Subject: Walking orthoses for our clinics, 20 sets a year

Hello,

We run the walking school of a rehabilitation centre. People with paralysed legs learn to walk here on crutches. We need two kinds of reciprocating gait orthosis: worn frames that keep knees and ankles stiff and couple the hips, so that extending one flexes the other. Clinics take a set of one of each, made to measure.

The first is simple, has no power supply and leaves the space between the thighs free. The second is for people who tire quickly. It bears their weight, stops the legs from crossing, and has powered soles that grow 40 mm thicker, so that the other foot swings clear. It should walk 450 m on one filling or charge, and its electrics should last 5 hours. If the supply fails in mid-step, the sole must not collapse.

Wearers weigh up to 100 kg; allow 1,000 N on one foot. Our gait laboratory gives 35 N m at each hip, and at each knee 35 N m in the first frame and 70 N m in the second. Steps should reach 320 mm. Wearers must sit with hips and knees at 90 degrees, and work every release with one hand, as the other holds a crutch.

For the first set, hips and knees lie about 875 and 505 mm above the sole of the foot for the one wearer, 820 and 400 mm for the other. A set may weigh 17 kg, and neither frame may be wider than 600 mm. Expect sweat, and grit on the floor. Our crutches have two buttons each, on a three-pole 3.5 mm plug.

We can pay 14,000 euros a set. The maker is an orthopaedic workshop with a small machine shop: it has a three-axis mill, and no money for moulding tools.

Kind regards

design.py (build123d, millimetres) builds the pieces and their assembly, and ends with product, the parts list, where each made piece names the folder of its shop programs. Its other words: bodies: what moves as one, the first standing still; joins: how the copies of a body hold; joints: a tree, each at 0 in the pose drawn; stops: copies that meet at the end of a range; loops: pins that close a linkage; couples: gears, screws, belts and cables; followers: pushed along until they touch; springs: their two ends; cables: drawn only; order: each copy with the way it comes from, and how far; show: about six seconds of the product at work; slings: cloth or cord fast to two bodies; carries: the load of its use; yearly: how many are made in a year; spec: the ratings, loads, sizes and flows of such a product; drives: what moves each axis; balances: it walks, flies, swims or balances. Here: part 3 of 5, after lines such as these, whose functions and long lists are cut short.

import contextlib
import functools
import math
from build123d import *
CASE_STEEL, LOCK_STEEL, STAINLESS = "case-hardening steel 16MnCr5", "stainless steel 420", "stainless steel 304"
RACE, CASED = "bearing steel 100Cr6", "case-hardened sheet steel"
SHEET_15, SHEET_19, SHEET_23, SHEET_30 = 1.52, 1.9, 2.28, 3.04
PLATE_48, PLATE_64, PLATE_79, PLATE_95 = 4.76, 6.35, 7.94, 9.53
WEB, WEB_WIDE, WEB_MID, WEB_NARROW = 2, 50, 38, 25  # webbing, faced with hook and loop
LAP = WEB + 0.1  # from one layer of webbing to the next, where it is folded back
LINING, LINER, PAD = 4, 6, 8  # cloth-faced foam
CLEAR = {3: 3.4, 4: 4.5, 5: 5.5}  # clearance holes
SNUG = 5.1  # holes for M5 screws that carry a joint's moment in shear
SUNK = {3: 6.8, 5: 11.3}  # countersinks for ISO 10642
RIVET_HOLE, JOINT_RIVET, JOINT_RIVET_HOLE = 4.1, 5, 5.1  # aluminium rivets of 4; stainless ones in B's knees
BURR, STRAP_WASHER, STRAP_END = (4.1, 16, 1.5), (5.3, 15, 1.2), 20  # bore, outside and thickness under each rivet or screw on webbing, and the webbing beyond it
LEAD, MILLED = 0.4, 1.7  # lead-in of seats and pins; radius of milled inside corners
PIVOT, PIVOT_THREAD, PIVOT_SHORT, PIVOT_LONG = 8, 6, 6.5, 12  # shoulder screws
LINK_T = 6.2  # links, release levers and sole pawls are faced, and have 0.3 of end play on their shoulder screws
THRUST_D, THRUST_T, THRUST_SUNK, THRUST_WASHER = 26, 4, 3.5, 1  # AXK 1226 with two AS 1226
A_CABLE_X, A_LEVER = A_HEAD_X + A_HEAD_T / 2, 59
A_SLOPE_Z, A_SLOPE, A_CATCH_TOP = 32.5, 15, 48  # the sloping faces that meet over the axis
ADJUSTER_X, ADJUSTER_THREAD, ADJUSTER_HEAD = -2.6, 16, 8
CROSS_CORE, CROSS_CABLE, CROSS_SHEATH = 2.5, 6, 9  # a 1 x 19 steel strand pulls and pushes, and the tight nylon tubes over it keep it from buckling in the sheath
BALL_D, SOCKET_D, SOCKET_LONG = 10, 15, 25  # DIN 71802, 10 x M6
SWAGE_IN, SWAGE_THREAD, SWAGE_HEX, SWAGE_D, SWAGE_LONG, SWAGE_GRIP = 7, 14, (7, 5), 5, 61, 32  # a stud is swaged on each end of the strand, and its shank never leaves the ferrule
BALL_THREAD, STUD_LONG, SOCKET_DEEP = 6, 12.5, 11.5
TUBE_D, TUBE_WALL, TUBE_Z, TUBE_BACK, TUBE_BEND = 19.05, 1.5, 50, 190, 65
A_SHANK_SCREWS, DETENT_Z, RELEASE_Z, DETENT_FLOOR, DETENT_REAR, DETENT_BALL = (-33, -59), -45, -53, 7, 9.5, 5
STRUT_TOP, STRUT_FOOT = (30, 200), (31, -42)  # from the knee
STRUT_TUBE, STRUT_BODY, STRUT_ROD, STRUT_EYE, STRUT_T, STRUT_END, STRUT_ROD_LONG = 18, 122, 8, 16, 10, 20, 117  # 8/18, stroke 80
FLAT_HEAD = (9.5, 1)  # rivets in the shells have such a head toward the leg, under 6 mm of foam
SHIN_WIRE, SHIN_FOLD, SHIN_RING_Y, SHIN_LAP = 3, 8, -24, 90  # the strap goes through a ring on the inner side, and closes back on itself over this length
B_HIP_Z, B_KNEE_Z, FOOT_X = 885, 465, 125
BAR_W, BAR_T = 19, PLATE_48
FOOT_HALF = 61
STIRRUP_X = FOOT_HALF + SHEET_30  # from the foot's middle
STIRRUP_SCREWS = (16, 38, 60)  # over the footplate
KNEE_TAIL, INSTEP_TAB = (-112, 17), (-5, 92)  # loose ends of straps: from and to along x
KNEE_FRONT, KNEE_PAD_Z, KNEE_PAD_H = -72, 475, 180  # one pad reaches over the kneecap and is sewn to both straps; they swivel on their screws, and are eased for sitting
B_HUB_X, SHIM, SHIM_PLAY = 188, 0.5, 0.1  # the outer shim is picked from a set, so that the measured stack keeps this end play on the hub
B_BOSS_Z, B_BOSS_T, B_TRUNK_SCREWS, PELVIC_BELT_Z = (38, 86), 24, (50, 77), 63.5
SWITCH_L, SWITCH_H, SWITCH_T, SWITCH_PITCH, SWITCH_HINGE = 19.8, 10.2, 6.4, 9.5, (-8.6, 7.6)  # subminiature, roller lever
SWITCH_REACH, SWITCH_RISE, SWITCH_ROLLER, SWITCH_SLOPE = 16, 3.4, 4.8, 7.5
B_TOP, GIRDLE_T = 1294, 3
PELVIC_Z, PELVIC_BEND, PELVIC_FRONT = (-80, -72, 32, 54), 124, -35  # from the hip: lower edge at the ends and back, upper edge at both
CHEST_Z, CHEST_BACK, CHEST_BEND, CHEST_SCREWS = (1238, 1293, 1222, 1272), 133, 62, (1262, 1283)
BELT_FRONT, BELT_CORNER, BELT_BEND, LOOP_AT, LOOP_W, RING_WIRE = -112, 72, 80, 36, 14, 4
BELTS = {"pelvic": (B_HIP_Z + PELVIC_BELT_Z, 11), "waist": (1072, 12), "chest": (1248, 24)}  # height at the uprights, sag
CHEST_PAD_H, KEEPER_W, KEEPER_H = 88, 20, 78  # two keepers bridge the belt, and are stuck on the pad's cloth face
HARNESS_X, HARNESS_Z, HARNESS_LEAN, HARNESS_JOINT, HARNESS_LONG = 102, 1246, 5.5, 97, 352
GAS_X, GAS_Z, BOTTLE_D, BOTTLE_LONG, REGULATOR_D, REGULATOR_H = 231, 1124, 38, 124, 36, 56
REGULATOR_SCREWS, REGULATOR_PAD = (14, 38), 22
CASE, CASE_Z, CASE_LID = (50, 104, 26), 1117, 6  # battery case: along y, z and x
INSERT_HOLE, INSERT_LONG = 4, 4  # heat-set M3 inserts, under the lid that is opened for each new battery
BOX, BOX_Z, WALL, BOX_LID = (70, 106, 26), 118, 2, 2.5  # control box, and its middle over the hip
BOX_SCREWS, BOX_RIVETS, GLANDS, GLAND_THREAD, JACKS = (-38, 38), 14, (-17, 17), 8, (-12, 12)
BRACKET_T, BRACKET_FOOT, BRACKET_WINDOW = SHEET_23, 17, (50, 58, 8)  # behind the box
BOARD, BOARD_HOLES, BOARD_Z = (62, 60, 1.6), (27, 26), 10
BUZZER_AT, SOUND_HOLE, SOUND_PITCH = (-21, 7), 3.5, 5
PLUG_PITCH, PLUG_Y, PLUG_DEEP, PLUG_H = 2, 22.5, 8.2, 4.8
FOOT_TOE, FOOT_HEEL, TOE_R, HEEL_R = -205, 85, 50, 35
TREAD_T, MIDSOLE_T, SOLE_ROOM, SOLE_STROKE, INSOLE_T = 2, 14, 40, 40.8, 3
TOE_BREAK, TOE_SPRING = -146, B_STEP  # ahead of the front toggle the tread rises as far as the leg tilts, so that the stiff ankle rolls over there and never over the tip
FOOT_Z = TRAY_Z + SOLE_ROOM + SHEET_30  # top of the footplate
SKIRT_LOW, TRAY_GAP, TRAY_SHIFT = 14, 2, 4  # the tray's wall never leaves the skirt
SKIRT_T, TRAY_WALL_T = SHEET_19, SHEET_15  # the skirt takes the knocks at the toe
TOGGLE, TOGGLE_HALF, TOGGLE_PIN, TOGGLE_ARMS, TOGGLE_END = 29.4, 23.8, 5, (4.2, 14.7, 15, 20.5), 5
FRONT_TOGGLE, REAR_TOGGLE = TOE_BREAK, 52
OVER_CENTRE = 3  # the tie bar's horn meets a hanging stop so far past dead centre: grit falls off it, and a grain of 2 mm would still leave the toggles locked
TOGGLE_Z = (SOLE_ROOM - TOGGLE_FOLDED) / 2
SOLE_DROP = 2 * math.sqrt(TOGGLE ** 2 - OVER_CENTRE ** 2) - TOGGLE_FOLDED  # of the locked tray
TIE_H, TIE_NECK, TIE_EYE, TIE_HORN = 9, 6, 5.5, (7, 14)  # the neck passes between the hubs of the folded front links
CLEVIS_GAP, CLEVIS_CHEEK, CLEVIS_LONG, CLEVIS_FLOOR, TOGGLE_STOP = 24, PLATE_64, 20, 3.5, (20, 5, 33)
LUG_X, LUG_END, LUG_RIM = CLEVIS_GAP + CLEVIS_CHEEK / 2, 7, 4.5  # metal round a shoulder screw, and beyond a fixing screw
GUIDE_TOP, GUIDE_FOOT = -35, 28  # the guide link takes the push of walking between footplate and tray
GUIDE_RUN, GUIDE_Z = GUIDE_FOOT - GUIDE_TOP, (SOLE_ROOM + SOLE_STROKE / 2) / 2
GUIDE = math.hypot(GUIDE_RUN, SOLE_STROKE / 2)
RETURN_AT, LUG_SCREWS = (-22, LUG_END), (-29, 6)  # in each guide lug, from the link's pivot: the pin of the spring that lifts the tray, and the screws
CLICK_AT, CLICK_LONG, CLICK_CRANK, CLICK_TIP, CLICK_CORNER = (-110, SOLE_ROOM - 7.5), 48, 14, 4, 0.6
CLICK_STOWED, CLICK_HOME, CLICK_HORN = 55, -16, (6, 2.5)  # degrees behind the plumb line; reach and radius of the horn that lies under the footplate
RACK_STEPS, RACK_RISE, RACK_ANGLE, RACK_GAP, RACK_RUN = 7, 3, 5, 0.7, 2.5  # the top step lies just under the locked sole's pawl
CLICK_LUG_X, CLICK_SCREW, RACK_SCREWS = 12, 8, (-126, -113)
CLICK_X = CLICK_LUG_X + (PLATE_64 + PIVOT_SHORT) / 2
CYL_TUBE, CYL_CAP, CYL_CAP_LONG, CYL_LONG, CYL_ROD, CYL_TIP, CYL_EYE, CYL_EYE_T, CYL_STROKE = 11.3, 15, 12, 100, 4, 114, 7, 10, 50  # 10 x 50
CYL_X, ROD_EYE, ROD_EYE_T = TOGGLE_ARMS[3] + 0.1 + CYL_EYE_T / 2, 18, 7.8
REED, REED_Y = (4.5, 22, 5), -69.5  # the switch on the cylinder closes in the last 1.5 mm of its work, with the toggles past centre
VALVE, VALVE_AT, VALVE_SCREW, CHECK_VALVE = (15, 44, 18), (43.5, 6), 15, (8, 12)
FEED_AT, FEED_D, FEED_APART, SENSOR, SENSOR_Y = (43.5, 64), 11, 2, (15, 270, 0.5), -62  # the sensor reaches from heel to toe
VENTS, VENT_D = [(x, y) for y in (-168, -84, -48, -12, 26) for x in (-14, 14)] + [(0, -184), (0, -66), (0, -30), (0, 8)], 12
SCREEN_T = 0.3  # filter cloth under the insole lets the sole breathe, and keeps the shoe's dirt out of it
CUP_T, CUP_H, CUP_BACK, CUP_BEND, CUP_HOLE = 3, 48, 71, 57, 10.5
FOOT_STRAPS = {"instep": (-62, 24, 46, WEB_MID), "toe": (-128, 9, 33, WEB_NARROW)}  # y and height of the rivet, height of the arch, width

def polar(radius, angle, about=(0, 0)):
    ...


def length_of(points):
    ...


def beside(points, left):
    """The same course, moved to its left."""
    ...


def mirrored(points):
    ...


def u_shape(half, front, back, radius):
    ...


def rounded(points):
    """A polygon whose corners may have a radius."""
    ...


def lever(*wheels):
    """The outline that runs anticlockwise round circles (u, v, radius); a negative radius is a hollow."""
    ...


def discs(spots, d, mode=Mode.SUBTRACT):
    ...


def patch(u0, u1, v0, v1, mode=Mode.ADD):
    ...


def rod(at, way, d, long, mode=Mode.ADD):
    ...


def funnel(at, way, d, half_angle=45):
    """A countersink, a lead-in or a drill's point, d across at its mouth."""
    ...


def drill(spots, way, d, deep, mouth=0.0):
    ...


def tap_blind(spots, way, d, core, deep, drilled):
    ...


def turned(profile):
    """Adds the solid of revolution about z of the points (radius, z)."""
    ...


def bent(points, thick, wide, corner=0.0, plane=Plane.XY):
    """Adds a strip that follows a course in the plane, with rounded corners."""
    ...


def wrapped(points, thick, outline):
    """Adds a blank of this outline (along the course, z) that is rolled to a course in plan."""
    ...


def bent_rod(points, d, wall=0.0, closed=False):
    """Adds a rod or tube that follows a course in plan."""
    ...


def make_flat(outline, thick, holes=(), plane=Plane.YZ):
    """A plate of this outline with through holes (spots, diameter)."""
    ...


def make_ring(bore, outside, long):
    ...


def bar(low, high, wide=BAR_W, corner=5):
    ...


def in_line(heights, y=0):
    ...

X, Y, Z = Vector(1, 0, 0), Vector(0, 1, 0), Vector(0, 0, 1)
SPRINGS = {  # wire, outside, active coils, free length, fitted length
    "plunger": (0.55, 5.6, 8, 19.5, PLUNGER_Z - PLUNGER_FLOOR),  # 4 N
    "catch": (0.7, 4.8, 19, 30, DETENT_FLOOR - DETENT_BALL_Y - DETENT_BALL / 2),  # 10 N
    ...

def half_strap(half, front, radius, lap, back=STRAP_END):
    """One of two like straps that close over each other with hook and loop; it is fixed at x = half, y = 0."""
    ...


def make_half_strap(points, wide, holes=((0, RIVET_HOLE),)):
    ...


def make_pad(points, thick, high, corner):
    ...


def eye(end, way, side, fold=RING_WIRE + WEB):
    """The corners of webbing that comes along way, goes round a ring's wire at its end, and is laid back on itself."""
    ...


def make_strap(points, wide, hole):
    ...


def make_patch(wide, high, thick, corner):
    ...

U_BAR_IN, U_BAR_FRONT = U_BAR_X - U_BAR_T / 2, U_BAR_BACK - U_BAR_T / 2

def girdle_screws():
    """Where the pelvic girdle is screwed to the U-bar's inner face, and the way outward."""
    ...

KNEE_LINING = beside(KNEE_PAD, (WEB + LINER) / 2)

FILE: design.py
def make_b_knee_lining():
    return make_pad(KNEE_LINING, LINER, KNEE_PAD_H, 14)


# ================================================================ B: sole

def foot_corners(inset, heel_inset=0.0):
    half, toe, heel = FOOT_HALF - inset, FOOT_TOE + inset, FOOT_HEEL - inset - heel_inset
    return [(-half, heel, HEEL_R - inset), (-half, toe, TOE_R - inset), (half, toe, TOE_R - inset), (half, heel, HEEL_R - inset)]


def foot_hoop(inset, heel_inset=0.0):
    corners = foot_corners(inset, heel_inset)
    return [(-0.2, corners[0][1]), *corners, (0.2, corners[0][1])]


TRAY_INSET = SKIRT_T + TRAY_GAP
SKIRT, TRAY_WALL = foot_hoop(SKIRT_T / 2), foot_hoop(TRAY_INSET + TRAY_WALL_T / 2, TRAY_SHIFT)
SKIRT_H, TRAY_WALL_H = FOOT_Z - SKIRT_LOW, SHEET_30 + SOLE_ROOM - 1.5
TOGGLE_YS = FRONT_TOGGLE, REAR_TOGGLE


def both_sides(spots):
    """The plates serve either foot."""
    return [(s * x, y) for x, y in spots for s in (1, -1)]


CLEVIS_SCREWS = both_sides([(LUG_X, y) for y in TOGGLE_YS])
UPPER_SCREWS = [(-LUG_X, GUIDE_TOP + y) for y in LUG_SCREWS] + [(CLICK_LUG_X, CLICK_AT[0] + way * CLICK_SCREW) for way in (1, -1)]
LOWER_SCREWS = [(-LUG_X, GUIDE_FOOT + y) for y in LUG_SCREWS]
RACK_SPOTS = [(CLICK_X, y) for y in RACK_SCREWS]
VALVE_SCREWS = [(VALVE_AT[0], VALVE_AT[1] + way * VALVE_SCREW) for way in (1, -1)]
TOP_SCREWS = CLEVIS_SCREWS + both_sides(UPPER_SCREWS + VALVE_SCREWS)
FLOOR_WINDOWS = [((30, -36), (34, 52)), ((26, -172), (32, 20))]  # middle and size
SENSOR_LEAD = (0, SENSOR_Y + SENSOR[1] / 2 - 6)


def make_b_footplate():
    with BuildPart() as plate:
        with BuildSketch():
            add(rounded(foot_corners(SKIRT_T + 0.1)))
            discs(VENTS, VENT_D)
            discs(both_sides([FEED_AT]), FEED_D)
        extrude(amount=-SHEET_30)
        drill(TOP_SCREWS, -Z, CLEAR[3], SHEET_30, SUNK[3])
    return plate.part


def make_b_tray_floor():
    with BuildPart() as plate:
        with BuildSketch():
            add(rounded(foot_corners(TRAY_INSET + TRAY_WALL_T + 0.1, TRAY_SHIFT)))
            discs([SENSOR_LEAD], 6)
            for middle, size in FLOOR_WINDOWS:
                with Locations(*both_sides([middle])):
                    RectangleRounded(*size, 8, mode=Mode.SUBTRACT)
        extrude(amount=SHEET_30)
        drill(CLEVIS_SCREWS + both_sides(LOWER_SCREWS + RACK_SPOTS), Z, CLEAR[3], SHEET_30, SUNK[3])
    return plate.part


def make_hoop(points, thick, high):
    with BuildPart() as hoop:
        bent(points, thick, high)
    return hoop.part


TREAD = [(FOOT_HEEL, TREAD_T / 2), (TOE_BREAK, TREAD_T / 2, 20), polar(TOE_BREAK - FOOT_TOE, 180 - TOE_SPRING, (TOE_BREAK, TREAD_T / 2))]  # (y, z)


def make_b_tread():
    with BuildPart() as tread:
        bent(TREAD, TREAD_T, 2 * FOOT_HALF, plane=Plane.YZ)
        for tilt in (0, -TOE_SPRING):  # the heel and the toe are each cut square to the sheet
            outline = rounded(foot_corners(TRAY_INSET, TRAY_SHIFT)).rotate(Axis((0, TOE_BREAK, 0), X), tilt)
            extrude(outline, amount=FOOT_HALF, both=True, mode=Mode.INTERSECT)
    return tread.part


def make_b_midsole():
    """Its toe is skived to the tread."""
    _, (heel, _, _), (toe, high) = beside(TREAD, -TREAD_T / 2)
    with BuildPart() as midsole:
        extrude(rounded(foot_corners(TRAY_INSET, TRAY_SHIFT)), amount=MIDSOLE_T)
        extrude(Plane.YZ * rounded([(heel, 0), (toe, high - TREAD_T), (toe, 0)]), amount=FOOT_HALF, both=True, mode=Mode.SUBTRACT)
    return midsole.part


def insole_outline():
    half, heel = FOOT_HALF - CUP_T - 1, CUP_BACK - CUP_T
    return rounded([(-half, heel, CUP_BEND - 2), (-half, FOOT_TOE + 3, TOE_R - 3), (half, FOOT_TOE + 3, TOE_R - 3), (half, heel, CUP_BEND - 2)])


def make_b_insole():
    return make_flat(insole_outline(), INSOLE_T, [(VENTS, VENT_D)], Plane.XY)


def make_b_vent_screen():
    """It also covers the screw holes that the other foot uses; a blind grommet closes the spare cable hole."""
    return make_flat(insole_outline(), SCREEN_T, plane=Plane.XY)


def make_b_side_plate():
    outline = rounded([(-146, -14, 4), (26, -14, 4), (20, 74, 18), (-17, 74, 16), (-28, 42, 12), (-80, 34, 60), (-146, 16, 8)])
    return make_flat(outline, SHEET_30, [(in_line(STIRRUP_SCREWS), SNUG), ([strap[:2] for strap in FOOT_STRAPS.values()], RIVET_HOLE)])


HEEL_CUP = u_shape(FOOT_HALF - CUP_T / 2, -16, CUP_BACK - CUP_T / 2, CUP_BEND)


def make_b_heel_cup():
    """Its holes take the heads of the stirrups' screws, which clamp metal only."""
    with BuildPart() as cup:
        bent(HEEL_CUP, CUP_T, CUP_H, 8)
        drill([(-FOOT_HALF, 0, z - CUP_H / 2) for z in STIRRUP_SCREWS[:2]], X, CUP_HOLE, 2 * FOOT_HALF)
    return cup.part


def foot_strap(kind):
    _, rivet, arch, _ = FOOT_STRAPS[kind]
    return half_strap(STIRRUP_X + WEB / 2, rivet - arch, 11, 30, 9)


def make_b_foot_strap(kind):
    return make_half_strap(foot_strap(kind), FOOT_STRAPS[kind][3])


def make_b_instep_tab():
    return make_patch(INSTEP_TAB[1] - INSTEP_TAB[0], WEB_MID, WEB, 4)


def make_b_toggle_link():
    """Pivot at y = 0, knee at y = TOGGLE; two of them, one turned over, comb into each other and leave the middle to the tie bar."""
    a, b, c, d = TOGGLE_ARMS
    half, hub, end = TOGGLE_HALF, TOGGLE_END, TOGGLE + TOGGLE_END
    with BuildPart() as link:
        with BuildSketch():
            add(rounded([(-half, -hub, 1), (half, -hub, 1), (half, hub, 1), (d, hub, 2), (d, end, 1), (c, end, 1), (c, hub, 3.3),
                         (-a, hub, 1.5), (-a, end, 1), (-b, end, 1), (-b, hub, 3.3), (-half, hub, 1)]))
        extrude(amount=PLATE_79 / 2, both=True)
        drill([(-half, y, 0) for y in (0, TOGGLE)], X, TOGGLE_PIN + 0.1, 2 * half)
    return link.part


def make_b_toggle_clevis(stop=False):
    """Folded, the cheeks of two clevises stand on each other. The rear upper one has the stop for the tie bar, on the side away from the knee."""
    half, outer, face, (wide, thick, high) = CLEVIS_LONG / 2, CLEVIS_GAP + CLEVIS_CHEEK, -OVER_CENTRE - TIE_HORN[0], TOGGLE_STOP
    back = face - thick if stop else -half
    with BuildPart() as clevis:
        with BuildSketch():
            add(rounded([(-outer, back, 2), (outer, back, 2), (outer, half, 2), (-outer, half, 2)]))
        extrude(amount=SOLE_ROOM / 2)
        with BuildSketch(Plane.XY.offset(CLEVIS_FLOOR)):
            patch(-CLEVIS_GAP, CLEVIS_GAP, back, half)
        extrude(amount=SOLE_ROOM, mode=Mode.SUBTRACT)
        if stop:
            with BuildSketch():
                add(bar(back, face, wide, 1))
            extrude(amount=high)
        drill([(-outer, 0, TOGGLE_Z)], X, TOGGLE_PIN + 0.1, 2 * outer)
        tap_blind([(s * LUG_X, 0, 0) for s in (1, -1)], Z, 3, 2.5, 6.5, 8.5)
    return clevis.part


def make_b_tie_bar():
    """The rear knee is its origin."""
    front, (reach, top) = FRONT_TOGGLE - REAR_TOGGLE, TIE_HORN
    flank = [(front - TIE_EYE, TIE_EYE, 5), (front + 6, TIE_EYE, 10), (front + 16, TIE_NECK / 2, 20), (front + 40, TIE_NECK / 2, 60), (front + 60, TIE_H / 2, 60), (-14, TIE_H / 2, 10)]
    outline = rounded([*flank, (0, top, 2), (reach, top, 1.5), (reach, -TIE_EYE, 5), (-6, -TIE_EYE, 10), *((y, -z, r) for y, z, r in flank[::-1])])
    return make_flat(outline, PLATE_79, [([(0, 0), (front, 0)], TOGGLE_PIN + 0.1)], Plane.YZ.offset(-PLATE_79 / 2))


def make_b_rod_eye():
    """Screws on the piston rod, which comes from +y."""
    with BuildPart() as eye:
        with BuildSketch(Plane.YZ):
            add(lever((0, 0, LUG_END), (ROD_EYE - 1, -3, 1), (ROD_EYE - 1, 3, 1)))
            discs([(0, 0)], PIVOT)
        extrude(amount=ROD_EYE_T / 2, both=True)
        drill([(0, ROD_EYE, 0)], -Y, CYL_ROD, ROD_EYE)
    return eye.part


def make_b_guide_link():
    ends = [(0, 0), (GUIDE, 0)]
    return make_flat(lever(*((*end, LUG_END) for end in ends)), LINK_T, [(ends, PIVOT)], Plane.YZ.offset(-LINK_T / 2))


def make_b_lug(outline, holes, screws):
    """Stands on a plate, and is tapped for shoulder screws at the holes (y, z)."""
    with BuildPart() as lug:
        with BuildSketch(Plane.YZ):
            add(rounded(outline))
            discs(holes, PIVOT_THREAD)
        extrude(amount=PLATE_64 / 2, both=True)
        tap_blind([(0, y, 0) for y in screws], Z, 3, 2.5, 6.5, 8.5)
    return lug.part


def make_b_guide_lug():
    """One stands on the tray and one hangs under the footplate. It reaches the other plate, so that the spring holds it in its place while the tray is laid on."""
    front, rear, low, high = LUG_SCREWS[0] - LUG_RIM, LUG_SCREWS[1] + LUG_RIM, 2 * LUG_END, SOLE_ROOM - 0.2
    outline = [(front, 0), (rear, 0), (rear, low, 10), (LUG_END - 1, high, 4), (1 - LUG_END, high, 4), (-rear, low, 4), (front, low, 3)]
    return make_b_lug(outline, [(0, GUIDE_Z), RETURN_AT], LUG_SCREWS)


def make_b_pawl_lug():
    half, pivot_z = CLICK_SCREW + LUG_RIM, SOLE_ROOM - CLICK_AT[1]
    return make_b_lug([(-half, 0), (half, 0), (half, pivot_z + LUG_END, 5), (-half, pivot_z + LUG_END, 5)], [(0, pivot_z)], (-CLICK_SCREW, CLICK_SCREW))


CLICK_CORNER_ANGLE = math.degrees(math.asin((CLICK_TIP / 2 - CLICK_CORNER) / (CLICK_LONG - CLICK_CORNER)))


def make_b_sole_pawl():
    """It hangs from its pivot; its tip is an arc about that, so that the load doesn't swing it."""
    reach, radius = CLICK_HORN
    horn = Vector(reach, SOLE_ROOM - CLICK_AT[1] - radius).rotate(Axis.Z, -CLICK_STOWED)
    front, rear = (polar(CLICK_LONG - CLICK_CORNER, way * CLICK_CORNER_ANGLE - 90) for way in (-1, 1))
    tip = [polar(CLICK_LONG, way * CLICK_CORNER_ANGLE - 90) for way in (-1, 0, 1)]
    with BuildPart() as pawl:
        with BuildSketch(Plane.YZ):
            with BuildLine():
                ThreePointArc(*tip)
                Polyline(tip[-1], (0, 0), tip[0])
            make_face()
            add(lever((0, 0, LUG_END), (*front, CLICK_CORNER), (*rear, CLICK_CORNER), (horn.X, horn.Y, radius)))
            discs([(0, 0)], PIVOT)
            discs([(0, -CLICK_CRANK)], PIVOT_THREAD)
        extrude(amount=LINK_T / 2, both=True)
    return pawl.part


def rack_step(k):
    """The front and the rear end of a step, counted from the top. It is square to the pawl that stands on it; the guide link shifts the tray rearward in mid-stroke."""
    def seen_from_tray(k):
        drop, lean = SOLE_DROP - k * RACK_RISE, CLICK_HOME + k * RACK_ANGLE
        y = CLICK_AT[0] + GUIDE_RUN - math.sqrt(GUIDE ** 2 - (drop - SOLE_STROKE / 2) ** 2)
        riser = polar(CLICK_LONG - CLICK_CORNER, lean - CLICK_CORNER_ANGLE - 90)[0] + y - CLICK_CORNER
        return riser, polar(CLICK_LONG, lean - 90, (y, CLICK_AT[1] + drop - RACK_GAP)), math.tan(math.radians(lean))

    front, (y, z), slope = seen_from_tray(k)
    return [(end, z + (end - y) * slope) for end in (front, seen_from_tray(k + 1)[0])]


def make_b_sole_rack():
    """The pawl slides along its run, and then from riser to riser; the top riser is its stop."""
    steps = [rack_step(k) for k in range(RACK_STEPS)]
    (stop, top), foot, end = steps[0][0], steps[-1][1][0], polar(CLICK_LONG, CLICK_STOWED - 90, CLICK_AT)[0] + 2
    front = RACK_SCREWS[0] - LUG_RIM - 1
    with BuildPart() as rack:
        with BuildSketch(Plane.YZ):
            add(rounded([(end, 0), (front, 0), (front, top + 4, 2), (stop, top + 4, 0.5), *(corner for heel, nose in steps for corner in ((*heel, 0.5), (*nose, 0.3))),
                         (foot, RACK_RUN, 0.5), (end, RACK_RUN, 1)]))
        extrude(amount=PLATE_64 / 2, both=True)
        tap_blind([(0, y, 0) for y in RACK_SCREWS], Z, 3, 2.5, 6.5, 8.5)
    return rack.part


# ================================================================ B: trunk

PELVIC_GIRDLE = u_shape(U_BAR_IN - GIRDLE_T / 2, PELVIC_FRONT, U_BAR_FRONT - GIRDLE_T / 2, PELVIC_BEND - GIRDLE_T / 2)
CHEST_GIRDLE = u_shape(B_HUB_X - GIRDLE_T / 2, -32, CHEST_BACK - GIRDLE_T / 2, CHEST_BEND)
GIRDLES = {"pelvic": PELVIC_GIRDLE, "chest": CHEST_GIRDLE}
GIRDLE_LINERS = {kind: beside(u_shape(points[-1][0], points[0][1] - 3, *points[1][1:]), -(GIRDLE_T + LINER) / 2) for kind, points in GIRDLES.items()}


def girdle_blank(kind, points, more):
    long = length_of(points)
    if kind == "pelvic":
        low_end, low_back, top_end, top_back = PELVIC_Z
    else:
        low_end, top_end, low_back, top_back = CHEST_Z
    left = [(170, top_back + more, 200), (70, top_end + more, 100), (1, top_end + more, 14), (1, low_end - more, 14), (70, low_end - more, 100), (170, low_back - more, 200)]
    return left + [(long - p[0], *p[1:]) for p in left[::-1]]


def make_b_girdle(kind):
    with BuildPart() as girdle:
        wrapped(GIRDLES[kind], GIRDLE_T, girdle_blank(kind, GIRDLES[kind], 0))
        if kind == "pelvic":
            for at, out in girdle_screws():
                drill([at + out], -out, CLEAR[5], GIRDLE_T + 2)
        else:
            drill([(-B_HUB_X, 0, z) for z in (*CHEST_SCREWS, BELTS["chest"][0])], X, CLEAR[5], 2 * B_HUB_X)
            drill([(s * HARNESS_X, CHEST_BACK, HARNESS_Z) for s in (1, -1)], -Y, RIVET_HOLE, GIRDLE_T)
    return girdle.part


def make_b_girdle_liner(kind):
    with BuildPart() as liner:
        wrapped(GIRDLE_LINERS[kind], LINER, girdle_blank(kind, GIRDLE_LINERS[kind], 3))
    return liner.part


def make_b_trunk_upright():
    """Either side has the holes for both the regulator and the battery case."""
    with BuildPart() as upright:
        with BuildSketch(Plane.YZ):
            add(bar(B_HIP_Z + B_BOSS_Z[0] + 4, B_TOP, corner=5))
            discs(in_line([BELTS["pelvic"][0]]), CLEAR[5])
            discs(in_line([BELTS["waist"][0], BELTS["chest"][0], *CHEST_SCREWS]), 5)
            discs(in_line([GAS_Z + z for z in REGULATOR_SCREWS]), CLEAR[4])
        extrude(amount=BAR_T)
        drill([(0, 0, B_HIP_Z + z) for z in B_TRUNK_SCREWS], X, CLEAR[5], BAR_T, SUNK[5])
    return upright.part


BELT_X = {"pelvic": B_HUB_X - WEB / 2, "waist": B_HUB_X - WEB / 2, "chest": B_HUB_X + BAR_T + WEB / 2}
BELT_KNEE, BELT_FOLD = BELT_FRONT + BELT_CORNER, RING_WIRE + WEB


def on_slant(half, along, out=0.0):
    """A point of the slanted part of a belt, from its corner at the wearer's left side."""
    return half + (out - along) / math.sqrt(2), BELT_KNEE - (along + out) / math.sqrt(2)


CHAPE = [(0, STRAP_END), (0, BELT_KNEE, 30), *eye(on_slant(0, LOOP_AT + BELT_FOLD / 2), (-1, -1), (1, -1)), on_slant(0, 13, LAP)]


def belt_course(kind):
    """From the right upright round the front, through the loop and back on itself."""
    half, fold = BELT_X[kind], LOOP_AT + LOOP_W - BELT_FOLD / 2
    run = [(-half, STRAP_END), (-half, BELT_KNEE, 30), (BELT_CORNER - half, BELT_FRONT, BELT_BEND), (half - BELT_CORNER, BELT_FRONT, BELT_BEND)]
    back = beside([(half - BELT_CORNER - 70, BELT_FRONT), run[-1], on_slant(half, fold)], -LAP)
    return [*run, *eye(on_slant(half, fold), (1, 1), (1, -1)), back[1], back[0]]


def make_b_belt(kind):
    return make_strap(belt_course(kind), WEB_WIDE, CLEAR[5])


def make_b_chape():
    return make_strap(CHAPE, WEB_WIDE, CLEAR[5])


def belt_loop(webbing):
    half, bend = webbing / 2 + 3.2, 6  # snug on the webbing
    return [(0, half, bend), (LOOP_W, half, bend), (LOOP_W, -half, bend), (0, -half, bend)]


RING_HALF = WEB_MID / 2 + 6.5
D_RING = [(0.2, 0), (RING_HALF, 0, 6), (RING_HALF, -RING_HALF - 16, RING_HALF), (-RING_HALF, -RING_HALF - 16, RING_HALF), (-RING_HALF, 0, 6), (-0.2, 0)]


def make_wire_ring(points, closed=False, wire=RING_WIRE):
    with BuildPart() as ring:
        bent_rod(points, wire, closed=closed)
    return ring.part


CHEST_PAD_END = on_slant(BELT_X["chest"], 62)
CHEST_PAD = beside([(-CHEST_PAD_END[0], CHEST_PAD_END[1]), *belt_course("chest")[2:4], CHEST_PAD_END], (WEB + PAD) / 2)
KEEPER_HALF = [(WEB_WIDE / 2 + 2.5, 2 * LAP + WEB / 2, 3), (WEB_WIDE / 2 + 7, WEB / 2, 3), (KEEPER_H / 2, WEB / 2)]  # it bridges both layers of the belt
KEEPER = [*mirrored(KEEPER_HALF[::-1]), *KEEPER_HALF]
HARNESS_RIVETS = (-8, 8)
HARNESS = [(-WEB / 2, 14 - HARNESS_JOINT), *eye((-WEB / 2, -HARNESS_LONG - BELT_FOLD / 2), (0, -1), (-1, 0)), (-WEB / 2 - LAP, 40 - HARNESS_LONG)]  # (y, z)


def make_b_chest_pad():
    return make_pad(CHEST_PAD, PAD, CHEST_PAD_H, 16)


def make_b_pad_keeper():
    with BuildPart() as keeper:
        bent(KEEPER, WEB, KEEPER_W)
    return keeper.part


def make_b_harness_hanger():
    holes = [(0, 0), *((x, -HARNESS_JOINT) for x in HARNESS_RIVETS)]
    return make_flat(bar(-HARNESS_JOINT - 14, 16, WEB_MID, 4), WEB, [(holes, RIVET_HOLE)], Plane.XZ)


def make_b_harness_strap():
    with BuildPart() as strap:
        bent(HARNESS, WEB, WEB_MID, 4, Plane.YZ)
        drill([(x, 0, -HARNESS_JOINT) for x in HARNESS_RIVETS], -Y, RIVET_HOLE, WEB)
    return strap.part


REGULATOR_GAP = GAS_X - REGULATOR_PAD - B_HUB_X - BAR_T


def make_b_regulator_spacer():
    return make_flat(bar(REGULATOR_SCREWS[0] - 9, REGULATOR_SCREWS[1] + 9), REGULATOR_GAP, [(in_line(REGULATOR_SCREWS), CLEAR[4])])


def lid_screws(size):
    return [(sx * (size[0] / 2 - 4.5), sy * (size[1] / 2 - 4.5)) for sx in (1, -1) for sy in (1, -1)]


def make_tub(size, boss, hole):
    """An open printed box with a boss for a lid screw in each corner."""
    with BuildPart() as tub:
        with BuildSketch():
            RectangleRounded(size[0], size[1], 4.5)
        extrude(amount=size[2])
        with BuildSketch(Plane.XY.offset(WALL)):
            RectangleRounded(size[0] - 2 * WALL, size[1] - 2 * WALL, 2.5)
            discs(lid_screws(size), boss)
        extrude(amount=size[2], mode=Mode.SUBTRACT)
        drill([(*spot, size[2]) for spot in lid_screws(size)], -Z, hole, 10)
    return tub.part


def make_lid(size, thick):
    with BuildPart() as lid:
        with BuildSketch():
            RectangleRounded(size[0], size[1], 4.5)
        extrude(amount=thick)
        fillet(lid.edges().group_by(Axis.Z)[-1], 1)
        drill([(*spot, 0) for spot in lid_screws(size)], Z, CLEAR[3], thick)
        if thick > BOX_LID:
            drill([(*spot, BOX_LID) for spot in lid_screws(size)], Z, 6.2, thick)
    return lid.part


def make_b_control_box_lid():
    with BuildPart() as lid:
        add(make_lid(BOX, BOX_LID))
        with BuildSketch():  # the buzzer sounds through these
            with Locations(BUZZER_AT), GridLocations(SOUND_PITCH, SOUND_PITCH, 3, 3):
                Circle(SOUND_HOLE / 2)
        extrude(amount=BOX_LID, mode=Mode.SUBTRACT)
    return lid.part


BOARD_SCREWS = [(sx * BOARD_HOLES[0], sy * BOARD_HOLES[1]) for sx in (1, -1) for sy in (1, -1)]
GROMMET_D, GROMMET_BORE, ENTRY_Z, PILOT = 10, 7, BOARD_Z + BOARD[2] + PLUG_H / 2, 2.3


def make_b_control_box():
    with BuildPart() as box:
        add(make_tub(BOX, 7.5, PILOT))
        with BuildSketch(Plane.XY.offset(WALL)):
            discs(BOARD_SCREWS + in_line(BOX_SCREWS), 7, Mode.ADD)
        extrude(amount=BOARD_Z - WALL)
        drill([(*spot, BOARD_Z) for spot in BOARD_SCREWS], -Z, PILOT, BOARD_Z - 1.5)
        drill([(*spot, 0) for spot in in_line(BOX_SCREWS)], Z, PILOT, BOARD_Z)
        drill([(0, -BOX[1] / 2, ENTRY_Z)], Y, GROMMET_D, WALL)
        drill([(x, -BOX[1] / 2, ENTRY_Z) for x in GLANDS], Y, GLAND_THREAD + 0.3, WALL)
        drill([(x, BOX[1] / 2, ENTRY_Z) for x in JACKS], -Y, 6.3, WALL)
    return box.part


def make_b_box_bracket():
    half, low, top = BOX[0] / 2, BOX_Z - BOX[1] / 2, BOX_Z + BOX[1] / 2
    right = [(22, -BRACKET_FOOT, 4), (22, low - 14, 8), (half, low, 4), (half, top, 4.5)]
    with BuildPart() as bracket:
        with BuildSketch():
            add(rounded(right + mirrored(right[::-1])))
            discs([(s * BOX_RIVETS, 0) for s in (1, -1)], RIVET_HOLE)
            discs(in_line([BOX_Z + y for y in BOX_SCREWS]), CLEAR[3])
            with Locations((0, BOX_Z)):
                RectangleRounded(*BRACKET_WINDOW, mode=Mode.SUBTRACT)
        extrude(amount=BRACKET_T)
    return bracket.part


def make_b_board():
    return make_flat(bar(-BOARD[1] / 2, BOARD[1] / 2, BOARD[0], 2), BOARD[2], [(BOARD_SCREWS, 3.2)], Plane.XY)


BATTERY, BATTERY_Y, ROCKER_SWITCH_Y, CASE_GROMMET_Y = (26.5, 51.7, 17.5), -14, 30, -30  # a 9 V block with its clip
CASE_SCREW_YS = [GAS_Z + z - CASE_Z for z in REGULATOR_SCREWS]


def make_b_battery_case():
    """Lies with x to the rear, y up and z outward."""
    with BuildPart() as case:
        add(make_tub(CASE, 9, INSERT_HOLE))
        with BuildSketch(Plane.XY.offset(WALL)):  # the battery's well
            with Locations((0, BATTERY_Y)):
                Rectangle(BATTERY[0] + 4.6, BATTERY[1] + 4.6)
                Rectangle(BATTERY[0] + 0.6, BATTERY[1] + 0.6, mode=Mode.SUBTRACT)
            patch(-5, 5, BATTERY_Y, BATTERY_Y + BATTERY[1], Mode.SUBTRACT)
        extrude(amount=12)
        with BuildSketch(Plane.XY.offset(WALL)):
            discs(in_line(CASE_SCREW_YS), 9, Mode.ADD)
        extrude(amount=8)
        drill([(0, y, 0) for y in CASE_SCREW_YS], Z, 3.3, 10)
        with BuildSketch(Plane.YZ.offset(CASE[0] / 2)):
            with Locations((ROCKER_SWITCH_Y, 17)):
                Rectangle(19.2, 12.9)
        extrude(amount=-WALL, mode=Mode.SUBTRACT)
        drill([(CASE[0] / 2, CASE_GROMMET_Y, ENTRY_Z)], -X, GROMMET_D, WALL)
    return case.part


def make_b_battery_pad():
    return make_flat(bar(-18, 18, 20, 3), PAD, plane=Plane.XY)


# ================================================================ Bought parts

HEADS = {"ISO7380": {3: (5.7, 1.65, 2), 4: (7.6, 2.2, 2.5), 5: (9.5, 2.75, 3), 6: (10.5, 3.3, 4)},  # across, high, key
         "ISO10642": {3: (6.72, 1.86, 2), 5: (11.2, 3.1, 3)}, "ISO4762": {2: (3.8, 2, 1.5)}, "ISO4026": {4: (4, 0, 2), 5: (5, 0, 2.5)},
         "TAPPING": {2.9: (5.5, 2.4, 2), 4.2: (8, 3.5, 3)}}


def make_screw(kind, d, long):
    across, high, key = HEADS[kind][d]
    tip = [(d / 2, 0.8 * d - long), (0.1 * d, -long)] if kind == "TAPPING" else [(d / 2, 0.12 * d - long), (0.38 * d, -long)]
    head = {"ISO7380": [(0.2 * across, high), (across / 2, 0.6 * high, high / 2), (across / 2, 0), (d / 2, 0)],
            "TAPPING": [(0.33 * across, high), (across / 2, 0.6 * high), (across / 2, 0), (d / 2, 0)],
            "ISO4762": [(across / 2, high), (across / 2, 0), (d / 2, 0)], "ISO10642": [(across / 2, 0), (d / 2, -high)], "ISO4026": [(d / 2, 0)]}[kind]
    with BuildPart() as screw:
        turned([(0, head[0][1]), *head, *tip, (0, -long)])
        with BuildSketch(Plane.XY.offset(head[0][1])):
            RegularPolygon(key / 2, 6, major_radius=False)
        extrude(amount=-0.4 * d, mode=Mode.SUBTRACT)
    return screw.part


def make_shoulder_screw(long, thread):
    """Its shoulder seats on z = 0."""
    with BuildPart() as screw:
        turned([(0, long + 3), (6, long + 3), (6.5, long + 2.5), (6.5, long), (PIVOT / 2 - 0.025, long), (PIVOT / 2 - 0.025, 0), (PIVOT_THREAD / 2, 0),
                (PIVOT_THREAD / 2, 0.5 - thread), (PIVOT_THREAD / 2 - 0.5, -thread), (0, -thread)])
        with BuildSketch(Plane.XY.offset(long + 3)):
            RegularPolygon(2, 6, major_radius=False)
        extrude(amount=-3, mode=Mode.SUBTRACT)
    return screw.part


def make_rivet(grip, d=4, flat=False):
    head, high, crown = 0.875 * d, 0.6 * d, 0.9375 * d
    with BuildPart() as rivet:
        with BuildSketch(Plane.XZ):
            with BuildLine():
                Polyline((head, 0), (d / 2, 0), (d / 2, -grip), (head, -grip))
                RadiusArc((head, -grip), (0, -grip - high), crown)
                Line((0, -grip - high), (0, high))
                RadiusArc((0, high), (head, 0), crown)
            make_face()
            if flat:
                patch(0, head, -grip - high, -grip, Mode.SUBTRACT)
                add(rounded([(0, -grip), (0, -grip - FLAT_HEAD[1]), (FLAT_HEAD[0] / 2, -grip - FLAT_HEAD[1], 0.6), (FLAT_HEAD[0] / 2, -grip)]))
        revolve(axis=Axis.Z)
    return rivet.part


def make_chafe():
    """The loop of webbing on a ring; one rivet goes through both its layers."""
    with BuildPart() as chafe:
        bent([(0, STRAP_END), *eye((0, SHIN_RING_Y - SHIN_FOLD / 2), (0, -1), (1, 0), SHIN_FOLD), (LAP, STRAP_END)], WEB, WEB_MID, 4)
        drill([(-WEB, 0, 0)], X, RIVET_HOLE, 3 * WEB)
    return chafe.part


def make_insert():
    with BuildPart() as insert:
        turned([(1.5, -INSERT_LONG), (INSERT_HOLE / 2, -INSERT_LONG), (INSERT_HOLE / 2, 0), (1.5, 0)])
    return insert.part


def make_dowel(d, long):
    with BuildPart() as dowel:
        turned([(0, 0), (0.4 * d, 0), (d / 2, 0.1 * d), (d / 2, long - 0.1 * d), (0.4 * d, long), (0, long)])
    return dowel.part


PIN_GRIPS = {"pivot": 2 * (CLEVIS_GAP + CLEVIS_CHEEK) + 0.3, "knee": 2 * TOGGLE_ARMS[3] + 0.3, "cylinder": 2 * TOGGLE_ARMS[3] + CYL_EYE_T + 0.4}
CLIP_GROOVE, CLIP_T = 4, 0.7  # DIN 6799


def make_hinge_pin(kind):
    r, grip = TOGGLE_PIN / 2, PIN_GRIPS[kind]
    end = grip + 0.9 + 1.3
    with BuildPart() as pin:
        turned([(0, 1.5), (3.4, 1.5), (3.75, 1.15), (3.75, 0), (r, 0), (r, -grip), (CLIP_GROOVE / 2, -grip), (CLIP_GROOVE / 2, -grip - 0.9),
                (r, -grip - 0.9), (r, LEAD - end), (r - LEAD, -end), (0, -end)])
    return pin.part


THIN_NUTS = {5: (8, 2.5), 6: (10, 3), 10: (16, 5)}  # across flats, high


def make_thin_nut(d):
    with BuildPart() as nut:
        with BuildSketch():
            RegularPolygon(THIN_NUTS[d][0] / 2, 6, major_radius=False)
            discs([(0, 0)], d)
        extrude(amount=THIN_NUTS[d][1])
    return nut.part


def make_cable_adjuster():
    """Its tip is the origin, and the sheath ends in its head."""
    top = ADJUSTER_THREAD + ADJUSTER_HEAD
    with BuildPart() as adjuster:
        turned([(1.6, 0), (2.5, 0), (2.5, ADJUSTER_THREAD), (3.5, ADJUSTER_THREAD), (3.5, top), (2.15, top), (2.15, top - 6), (1, top - 6), (1, 1)])
    return adjuster.part


def make_e_clip():
    with BuildPart() as clip:
        with BuildSketch():
            Circle(4.5)
            discs([(0, 0)], CLIP_GROOVE)
            patch(0, 5, -1.7, 1.7, Mode.SUBTRACT)
        extrude(amount=CLIP_T)
    return clip.part


def make_detent_ball():
    with BuildPart() as ball:
        Sphere(DETENT_BALL / 2)
    return ball.part


def make_thrust_cage(bore, outside):
    """Needles of 2 mm in their cage, on the first of the two hard washers."""
    seat = THRUST_WASHER
    with BuildPart() as cage:
        turned([(bore / 2 + 0.03, seat + 0.4), (outside / 2, seat + 0.4), (outside / 2, seat + 1.6), (bore / 2 + 0.03, seat + 1.6)])
        for k in range(12):
            way = Vector(polar(1, 30 * k))
            rod(way * (bore / 2 + 1.4) + Z * (seat + 0.99), way, 2, (outside - bore) / 2 - 2.8)
        add(make_ring(bore + 0.06, outside, seat))
    return cage.part


def make_needle_cup(bore, outside, long):
    with BuildPart() as cup:
        lip, wall = bore / 2 + 0.3, outside / 2 - 0.5
        turned([(lip, 0), (outside / 2, 0, 0.4), (outside / 2, long, 0.4), (lip, long), (lip, long - 0.5), (wall, long - 0.5), (wall, 0.5), (lip, 0.5)])
    return cup.part


def make_needles(bore, outside, long):
    middle = (bore + outside - 1) / 4
    with BuildPart() as needles:
        turned([(middle - 0.3, 0.6), (middle + 0.35, 0.6), (middle + 0.35, long - 0.6), (middle - 0.3, long - 0.6)])
        for k in range(bore + 4):
            rod((*polar(middle, 360 * k / (bore + 4)), 1.1), Z, 1.48, long - 2.2)
    return needles.part

def make_spherical_ring(bore, outside, long, wide, ball):
    with BuildPart() as ring:
        Cylinder(outside / 2, wide)
        Sphere(ball / 2 + 0.02, mode=Mode.SUBTRACT)
    return ring.part


def make_spherical_ball(bore, outside, long, wide, ball):
    with BuildPart() as ring:
        Sphere(ball / 2)
        Cylinder(outside / 2, long, mode=Mode.INTERSECT)
        Cylinder(bore / 2, long, mode=Mode.SUBTRACT)
    return ring.part


BALL_H = A_LEVER - A_CATCH_TOP


def make_ball_stud():
    r = BALL_THREAD / 2
    with BuildPart() as pin:
        turned([(0, BALL_H), (2.5, BALL_H), (2.5, 5), (3.3, 2.2), (3.3, 0), (r, 0), (r, 0.5 - STUD_LONG), (r - 0.5, -STUD_LONG), (0, -STUD_LONG)])
        with BuildSketch():
            RegularPolygon(4, 6, major_radius=False)
        extrude(amount=2.2)
        with Locations((0, 0, BALL_H)):
            Sphere(BALL_D / 2)
    return pin.part


def make_ball_socket():
    """Its shank points to +y."""
    with BuildPart() as socket:
        Sphere(SOCKET_D / 2)
        rod((0, 0, 0), Y, 10, SOCKET_LONG)
        Sphere(BALL_D / 2 + 0.03, mode=Mode.SUBTRACT)
        funnel((0, 0, -SOCKET_D / 2), Z, 17.5, 42)
        drill([(0, SOCKET_LONG, 0)], -Y, BALL_THREAD, SOCKET_DEEP)
    return socket.part


def make_swage_stud():
    """Its threaded tip is the origin."""
    r, (flats, high) = BALL_THREAD / 2, SWAGE_HEX
    with BuildPart() as terminal:
        turned([(0, 0), (r - 0.5, 0), (r, 0.5), (r, SWAGE_THREAD), (SWAGE_D / 2, SWAGE_THREAD), (SWAGE_D / 2, SWAGE_LONG - LEAD), (SWAGE_D / 2 - LEAD, SWAGE_LONG), (0, SWAGE_LONG)])
        with BuildSketch(Plane.XY.offset(SWAGE_THREAD)):
            RegularPolygon(flats / 2, 6, major_radius=False)
        extrude(amount=high)
        drill([(0, 0, SWAGE_LONG)], -Z, CROSS_CORE, SWAGE_GRIP)
    return terminal.part


STRUT_LONG = math.dist(STRUT_TOP, STRUT_FOOT)


def strut_eye(x, way):
    extrude(Pos(x, 0) * lever((0, 0, STRUT_EYE / 2), (way * (STRUT_END - 7), 0, 6)), amount=STRUT_T / 2, both=True)
    rod((x + way * (STRUT_END - 3), 0, 0), X * way, 14, 3)
    drill([(x, 0, -STRUT_T / 2)], Z, PIVOT + 0.1, STRUT_T)


def make_strut_tube():
    with BuildPart() as tube:
        rod((STRUT_END, 0, 0), X, STRUT_TUBE, STRUT_BODY)
        fillet(tube.edges().filter_by(GeomType.CIRCLE), 1.8)
        drill([(STRUT_END + STRUT_BODY, 0, 0)], -X, STRUT_ROD + 0.2, STRUT_BODY - 6)
        strut_eye(0, 1)
    return tube.part


def make_strut_rod():
    with BuildPart() as piston:
        rod((STRUT_LONG - STRUT_END, 0, 0), -X, STRUT_ROD, STRUT_ROD_LONG)
        strut_eye(STRUT_LONG, -1)
    return piston.part


CYL_PORT, CYL_VENT, BARB_X, BARB = CYL_EYE + CYL_CAP_LONG / 2, CYL_LONG - CYL_CAP_LONG / 2, 12, 7


def make_cylinder_barrel():
    """The eye is the origin and the rod leaves along -y; the port has a barbed elbow, the spring's side a vent, and the reed switch lies on a band away from the port."""
    with BuildPart() as barrel:
        extrude(Plane.YZ * rounded([(5.5, -5.5, 5.4), (5.5, 5.5, 5.4), (-CYL_EYE, 5.5), (-CYL_EYE, -5.5)]), amount=CYL_EYE_T / 2, both=True)
        rod((0, -CYL_EYE, 0), -Y, CYL_TUBE, CYL_LONG - CYL_EYE)
        for cap in (CYL_PORT, CYL_VENT):
            rod((0, CYL_CAP_LONG / 2 - cap, 0), -Y, CYL_CAP, CYL_CAP_LONG)
        rod((0, -CYL_PORT, 0), X, 7, BARB_X + 3)
        rod((BARB_X, -CYL_PORT, 0), -Y, 3, BARB)
        with Locations((-CYL_TUBE / 2 - REED[0] / 2 - 0.2, REED_Y, 0)):
            Box(*REED)
        rod((0, REED_Y + 3, 0), -Y, CYL_TUBE + 1, 6)
        drill([(CYL_CAP / 2, -CYL_VENT, 0)], -X, 2, 3)
        drill([(-CYL_EYE_T / 2, 0, 0)], X, TOGGLE_PIN + 0.1, CYL_EYE_T)
        drill([(0, -CYL_LONG, 0)], Y, CYL_ROD + 0.1, CYL_LONG - CYL_EYE - CYL_CAP_LONG)
    return barrel.part


def make_cylinder_rod():
    with BuildPart() as piston:
        rod((0, -CYL_TIP, 0), Y, CYL_ROD, CYL_TIP - CYL_EYE - CYL_CAP_LONG)
    return piston.part


VALVE_INLET, VALVE_OUTLET, VALVE_LEAD = (0, VALVE[1] / 2, -14), (0, -VALVE[1] / 2, -14), (-4.5, VALVE[1] / 2, -6)


def make_valve():
    """It hangs under z = 0."""
    with BuildPart() as valve:
        with BuildSketch():
            RectangleRounded(VALVE[0], VALVE[1], 1.5)
        extrude(amount=-VALVE[2])
        drill([VALVE_INLET], -Y, 5, 5.5)
        rod(VALVE_OUTLET, -Y, 3, 5)
        drill([(0, way * VALVE_SCREW, 0) for way in (1, -1)], -Z, 3, 7)
    return valve.part


def make_check_valve():
    d, long = CHECK_VALVE
    with BuildPart() as valve:
        turned([(0, -4), (2.5, -4), (2.5, 0), (d / 2, 0), (d / 2, long), (1.5, long), (1.5, long + 5), (0, long + 5)])
    return valve.part


def make_sensor():
    return make_flat(bar(-SENSOR[1] / 2, SENSOR[1] / 2, SENSOR[0], 3), SENSOR[2], plane=Plane.XY)


SWITCH_TAGS = (-8, 0.8, 8)


def make_switch_case():
    with BuildPart() as case:
        with BuildSketch():
            patch(-SWITCH_L / 2, SWITCH_L / 2, -2.9, SWITCH_H - 2.9)
            discs([(way * SWITCH_PITCH / 2, 0) for way in (1, -1)], 2.35)
            discs([SWITCH_HINGE], 3, Mode.ADD)
        extrude(amount=SWITCH_T / 2, both=True)
        with BuildSketch():
            discs([SWITCH_HINGE], 1.3, Mode.ADD)
            patch(SWITCH_HINGE[0], 0, SWITCH_H - 2.9, 12)
        extrude(amount=1.9, both=True, mode=Mode.SUBTRACT)
        with BuildSketch():
            for x in SWITCH_TAGS:
                patch(x - 0.25, x + 0.25, -9.3, -2.9)
        extrude(amount=1.6, both=True)
    return case.part


def make_switch_lever():
    with BuildPart() as arm:
        with BuildSketch():
            with Locations(Location(SWITCH_HINGE, SWITCH_SLOPE)):
                Circle(0.6)
                patch(0, SWITCH_REACH, -0.15, 0.15)
                patch(SWITCH_REACH - 1.5, SWITCH_REACH, 0, SWITCH_RISE)
                discs([(SWITCH_REACH, SWITCH_RISE)], SWITCH_ROLLER, Mode.ADD)
        extrude(amount=1.8, both=True)
    return arm.part


GAUGE_Z, OUTLET_Z, NECK_D, NECK_IN, NECK_OUT = 36, 42, 15.875, 10, 8  # 5/8-18 UNF
OUTLETS = [(x, -REGULATOR_D / 2 - 4, OUTLET_Z - 8) for x in (-4, 4)]


def make_regulator_body():
    """Its pad faces +x, and the bottle screws in from below."""
    r = REGULATOR_D / 2
    with BuildPart() as body:
        turned([(0, 0), (r - 5, 0), (r, 12), (r, REGULATOR_H, 2), (0, REGULATOR_H)])
        extrude(Plane.YZ.offset(8) * bar(REGULATOR_SCREWS[0] - 9, REGULATOR_SCREWS[1] + 9), amount=REGULATOR_PAD - 8)
        drill([(REGULATOR_PAD, 0, z) for z in REGULATOR_SCREWS], -X, 4, 11)
        drill([(0, 0, 0)], Z, NECK_D, NECK_IN)
        drill([(-r, 0, GAUGE_Z)], X, 5, 6)
        drill([(0, -r, OUTLET_Z)], Y, 5, 6)
        rod((0, 0, REGULATOR_H), Z, 8, 12)
    return body.part


def make_regulator_knob():
    with BuildPart() as knob:
        turned([(0, REGULATOR_H), (17, REGULATOR_H), (17, REGULATOR_H + 24, 4), (0, REGULATOR_H + 24)])
        drill([(*polar(18.5, 30 * k), REGULATOR_H + 5) for k in range(12)], Z, 5, 20)
        drill([(0, 0, REGULATOR_H)], Z, 8, 12)
    return knob.part


def make_regulator_gauge():
    with BuildPart() as gauge:
        rod((-REGULATOR_D / 2, 0, GAUGE_Z), -X, 26, 13)
        fillet(gauge.edges().filter_by(GeomType.CIRCLE), 2)
        drill([(-REGULATOR_D / 2 - 13, 0, GAUGE_Z)], X, 20, 1)
        rod((-REGULATOR_D / 2, 0, GAUGE_Z), X, 5, 5)
    return gauge.part


def make_regulator_outlet():
    with BuildPart() as outlet:
        extrude(Plane.XY.offset(OUTLETS[0][2]) * Pos(0, OUTLETS[0][1]) * bar(-4, 4, 17, 3), amount=12)
        drill(OUTLETS, Z, GAS_TUBE, 8)
        rod((0, -REGULATOR_D / 2, OUTLET_Z), Y, 5, 5)
    return outlet.part


def make_bottle():
    r = BOTTLE_D / 2
    with BuildPart() as bottle:
        turned([(0, -NECK_OUT), (NECK_D / 2 + 1, -NECK_OUT), (r, -NECK_OUT - 9, 14), (r, -BOTTLE_LONG, 12), (0, -BOTTLE_LONG)])
    return bottle.part


def make_bottle_neck():
    with BuildPart() as neck:
        turned([(2, NECK_IN), (NECK_D / 2, NECK_IN), (NECK_D / 2, 0), (NECK_D / 2 + 1, 0), (NECK_D / 2 + 1, -NECK_OUT), (2, -NECK_OUT)])
    return neck.part


def make_battery():
    with BuildPart() as battery:
        with BuildSketch(Plane.XZ.offset(-BATTERY[1] / 2)):
            with Locations((0, BATTERY[2] / 2)):
                RectangleRounded(BATTERY[0], BATTERY[2], 2)
        extrude(amount=BATTERY[1])
    return battery.part


def make_rocker_switch():
    with BuildPart() as switch:
        extrude(bar(-7.5, 7.5, 21, 1), amount=2)
        extrude(bar(-6.35, 6.35, 19, 0.5), amount=-11)
        extrude(Plane.XZ * rounded([(-8.3, 2), (8.3, 2), (8.3, 5), (0, 3.1), (-8.3, 3.1)]), amount=5, both=True)
        for x in (-3.5, 3.5):
            extrude(Pos(x, 0, -11) * bar(-2.4, 2.4, 0.8, 0.1), amount=-6)
    return switch.part


def make_plug(ways):
    """A side-entry socket with its plug; its pins stand on the origin and the wires leave along -y."""
    return make_flat(bar(-PLUG_DEEP, 1.35, PLUG_PITCH * ways + 1.9, 0.3), PLUG_H, plane=Plane.XY)


def make_jack():
    with BuildPart() as jack:
        extrude(bar(-5, 5, 9, 1), amount=-10)
        rod((0, 0, 0), Z, 6, 4.5)
        drill([(0, 0, 4.5)], -Z, 3.6, 13)
    return jack.part


def make_jack_nut():
    return make_ring(6, 8, 1.8)


GLAND_LONG = 14


def make_gland():
    with BuildPart() as gland:
        turned([(SOLE_LEAD / 2, -6), (GLAND_THREAD / 2, -6), (GLAND_THREAD / 2, 0), (5.4, 0), (5.4, GLAND_LONG, 3), (SOLE_LEAD / 2, GLAND_LONG)])
        with BuildSketch():
            RegularPolygon(5.5, 6, major_radius=False)
            discs([(0, 0)], SOLE_LEAD)
        extrude(amount=3)
    return gland.part


def make_grommet(hole=GROMMET_D, inside=GROMMET_BORE, panel=WALL, rim=2):
    with BuildPart() as grommet:
        bore, neck, lip, high = inside / 2, hole / 2, hole / 2 + rim, 0.75 * rim
        turned([(bore, high), (lip, high, rim / 2), (lip, 0), (neck, 0), (neck, -panel), (lip, -panel), (lip, -panel - high, rim / 2), (bore, -panel - high)])
    return grommet.part


def make_tube_plug():
    with BuildPart() as plug:
        bore = TUBE_D / 2 - TUBE_WALL
        ribs = [spot for z in (-1, -3.5) for spot in ((bore - 0.3, z), (bore + 0.5, z), (bore + 0.5, z - 1), (bore - 0.3, z - 2))]  # squeezed by the tube
        turned([(0, 2), (TUBE_D / 2, 2, 1.5), (TUBE_D / 2, 0), (bore - 0.3, 0), *ribs, (bore - 0.3, -6), (bore - 2, -6), (bore - 2, 0), (0, 0)])
    return plug.part


GAS_TUBE, SOLE_LEAD, WIRE = 4, 3.5, 1.2
TUBE_Y, LEAD_Y, TIES = 2.1, 5.9, (700, 640, 295, 160)  # how far tube and cable lie behind an upright, and where they are tied


def make_cable_tie(deep):
    with BuildPart() as tie:
        with BuildSketch():
            add(bar(-deep / 2 - 1, deep / 2 + LEAD_Y + 3, BAR_T + 2, 1.2))
            patch(BAR_T / 2, BAR_T / 2 + 3.6, 4, 9)
            add(bar(-deep / 2, deep / 2 + LEAD_Y + 2, BAR_T, 0.2), mode=Mode.SUBTRACT)
        extrude(amount=1.25, both=True)
    return tie.part


# ================================================================ Where the pieces go, and in what order

PLACES, BODIES, JOINS, ORDER, STANDARD = {}, {"frame": []}, [], [[]], {}
JOINTS, STOPS, LOOPS, COUPLES, FOLLOWERS, SLINGS, COILS, CABLES, DRIVES = ([] for _ in range(9))


def listed(v):
    return [round(c, 4) + 0.0 for c in Vector(v)]


def facing(at, way, x_dir=None):
    return Location(Plane(at, x_dir=x_dir, z_dir=way))


def point(frame, *spot):
    return (frame * Pos(*spot)).position


def place(name, where, body="frame"):
    """Notes one more copy of a piece, and gives its name."""
    PLACES.setdefault(name, []).append(where)
    copy = f"{name}-{len(PLACES[name])}"
    BODIES.setdefault(body, []).append(copy)
    return copy


def step(copies, way=None, travel=40, **how):
    ORDER[-1].append({"put": list(copies), **({} if way is None else {"from": listed(way), "travel": travel}), **how})
    return copies


def put(name, where, body="frame", way=None, travel=40, **how):
    return step([place(name, where, body)], way, travel, **how)[0]


@contextlib.contextmanager
def group(name):
    """What is put within is built aside; step(["@name"]) brings it."""
    ORDER.append([])
    yield
    steps = ORDER.pop()
    ORDER[-1].append({"group": name, "steps": steps})


def join(a, b, how):
    JOINS.append([a, b, how])


def standard(name, code, places, body, way, travel, finish="stainless steel", **more):
    STANDARD[name] = {"bought": code, "finish": finish, **more}
    return step([place(name, where, body) for where in places], way, travel)


SCREW_NAMES = {"ISO7380": "Button screw M", "ISO10642": "Countersunk screw M", "ISO4762": "Cap screw M", "ISO4026": "Set screw M", "TAPPING": "Tapping screw "}


def screws(d, long, spots, way, body="frame", kind="ISO7380"):
    """Their heads bear at the spots and look along way."""
    name = f"{SCREW_NAMES[kind]}{d}x{long}"
    code = f"{kind} {name.split()[-1]}"
    return standard(name, code, [facing(at, way) for at in spots], body, way, long + 5, "blackened steel" if kind == "ISO4026" else "stainless steel")


def rivets(grip, spots, way, body="frame", steel=False):
    size, places = f"{JOINT_RIVET if steel else 4}x{round(grip, 2):g}", [facing(at, way) for at in spots]
    if steel:
        return standard(f"Steel rivet {size}", f"RIVET {size}", places, body, way, grip + 8, material=STAINLESS)
    return standard(f"Rivet {size}", f"RIVET {size}", places, body, way, grip + 8, "aluminium")


def flat_rivets(grip, spots, way, body, burr=False):
    """Their flat heads lie on the far face, and they are set at the spots."""
    if burr:
        step([place("Rivet burr", facing(at, way), body) for at in spots], way, 6)
    grip, spots = round(grip + BURR[2] * burr, 2), [at + way * BURR[2] * burr for at in spots]
    return standard(f"Flat rivet 4x{grip:g}", f"solid flat-head rivet 4 x {math.ceil(grip + 6)}, head 9.5 x 1", [facing(at, way) for at in spots], body, -way, grip + 8, "aluminium",
                    material="aluminium 5052-H32", grams=round(0.35 + 0.034 * grip, 1), set=True)


def burred_rivets(grip, spots, way, body="frame", sides=(1,)):
    """Rivets through webbing or plastic, with a broad burr on the face at the spots (1), on the far face (-1) or on both."""
    for side in sides:
        step([place("Rivet burr", facing(at - way * grip * (side < 0), way * side), body) for at in spots], way * side, 6)
    rivets(grip + BURR[2] * len(sides), [at + way * BURR[2] * (1 in sides) for at in spots], way, body)


def strap_screw(long, at, way, body="frame"):
    """An M5 screw over a large washer, which lies on webbing or plastic at this point."""
    put("Strap washer", facing(at, way), body, way, 6)
    screws(5, long, [at + way * STRAP_WASHER[2]], way, body)


def thin_nut(d, at, way, body, came):
    standard(f"Thin nut M{d}", f"ISO4035 M{d}", [facing(at, way)], body, came, 14)


def dowel(d, long, at, way, body, *seats):
    """It stands at a point, and is pressed in against way."""
    pin, = standard(f"Dowel {d}x{long}", f"hardened dowel pin {d} m6 x {long}, steel, ISO 8734", [facing(at, way)], body, way, long + 10, material=RACE)
    for seat in seats:
        join(pin, seat, "press")
    return pin


def pivot(at, way, body, name="Shoulder screw"):
    return put(name, facing(at, way), body, way, 22)


def hinge(name, on, moves, at, span=None, axis=X, kind="hinge", **more):
    JOINTS.append({"name": name, "type": kind, "on": on, "moves": moves, "at": listed(at), "axis": listed(axis), **({"range": list(span)} if span else {}), **more})


def stops(joint, values, a, b):
    STOPS.extend({"joint": joint, "at": value, "between": [a, b]} for value in values)


def loop(a, b, at, **more):
    LOOPS.append({"between": [a, b], "at": listed(at), "axis": [1, 0, 0], **more})


def coil(kind, at, way, on, to, came=None):
    spring = put(f"{kind.capitalize()} spring", facing(at, way), on, came or way, SPRINGS[kind][4] + 20)
    COILS.append({"copy": spring, "from": [on, listed(at)], "to": [to, listed(at + way * SPRINGS[kind][4])]})
    return spring


def cable(d, finish, *spots):
    """Runs through (body, point) or (body, point, direction)."""
    near = zip([spots[0], *spots], spots, [*spots[1:], spots[-1]])
    ways = [spot[2] if len(spot) > 2 else sum(((q - p).normalized() for p, q in ((a[1], spot[1]), (spot[1], b[1])) if p != q), Vector()) for a, spot, b in near]
    CABLES.append({"d": d, "finish": finish, "through": [[spot[0], listed(spot[1]), listed(Vector(way).normalized())] for spot, way in zip(spots, ways)]})
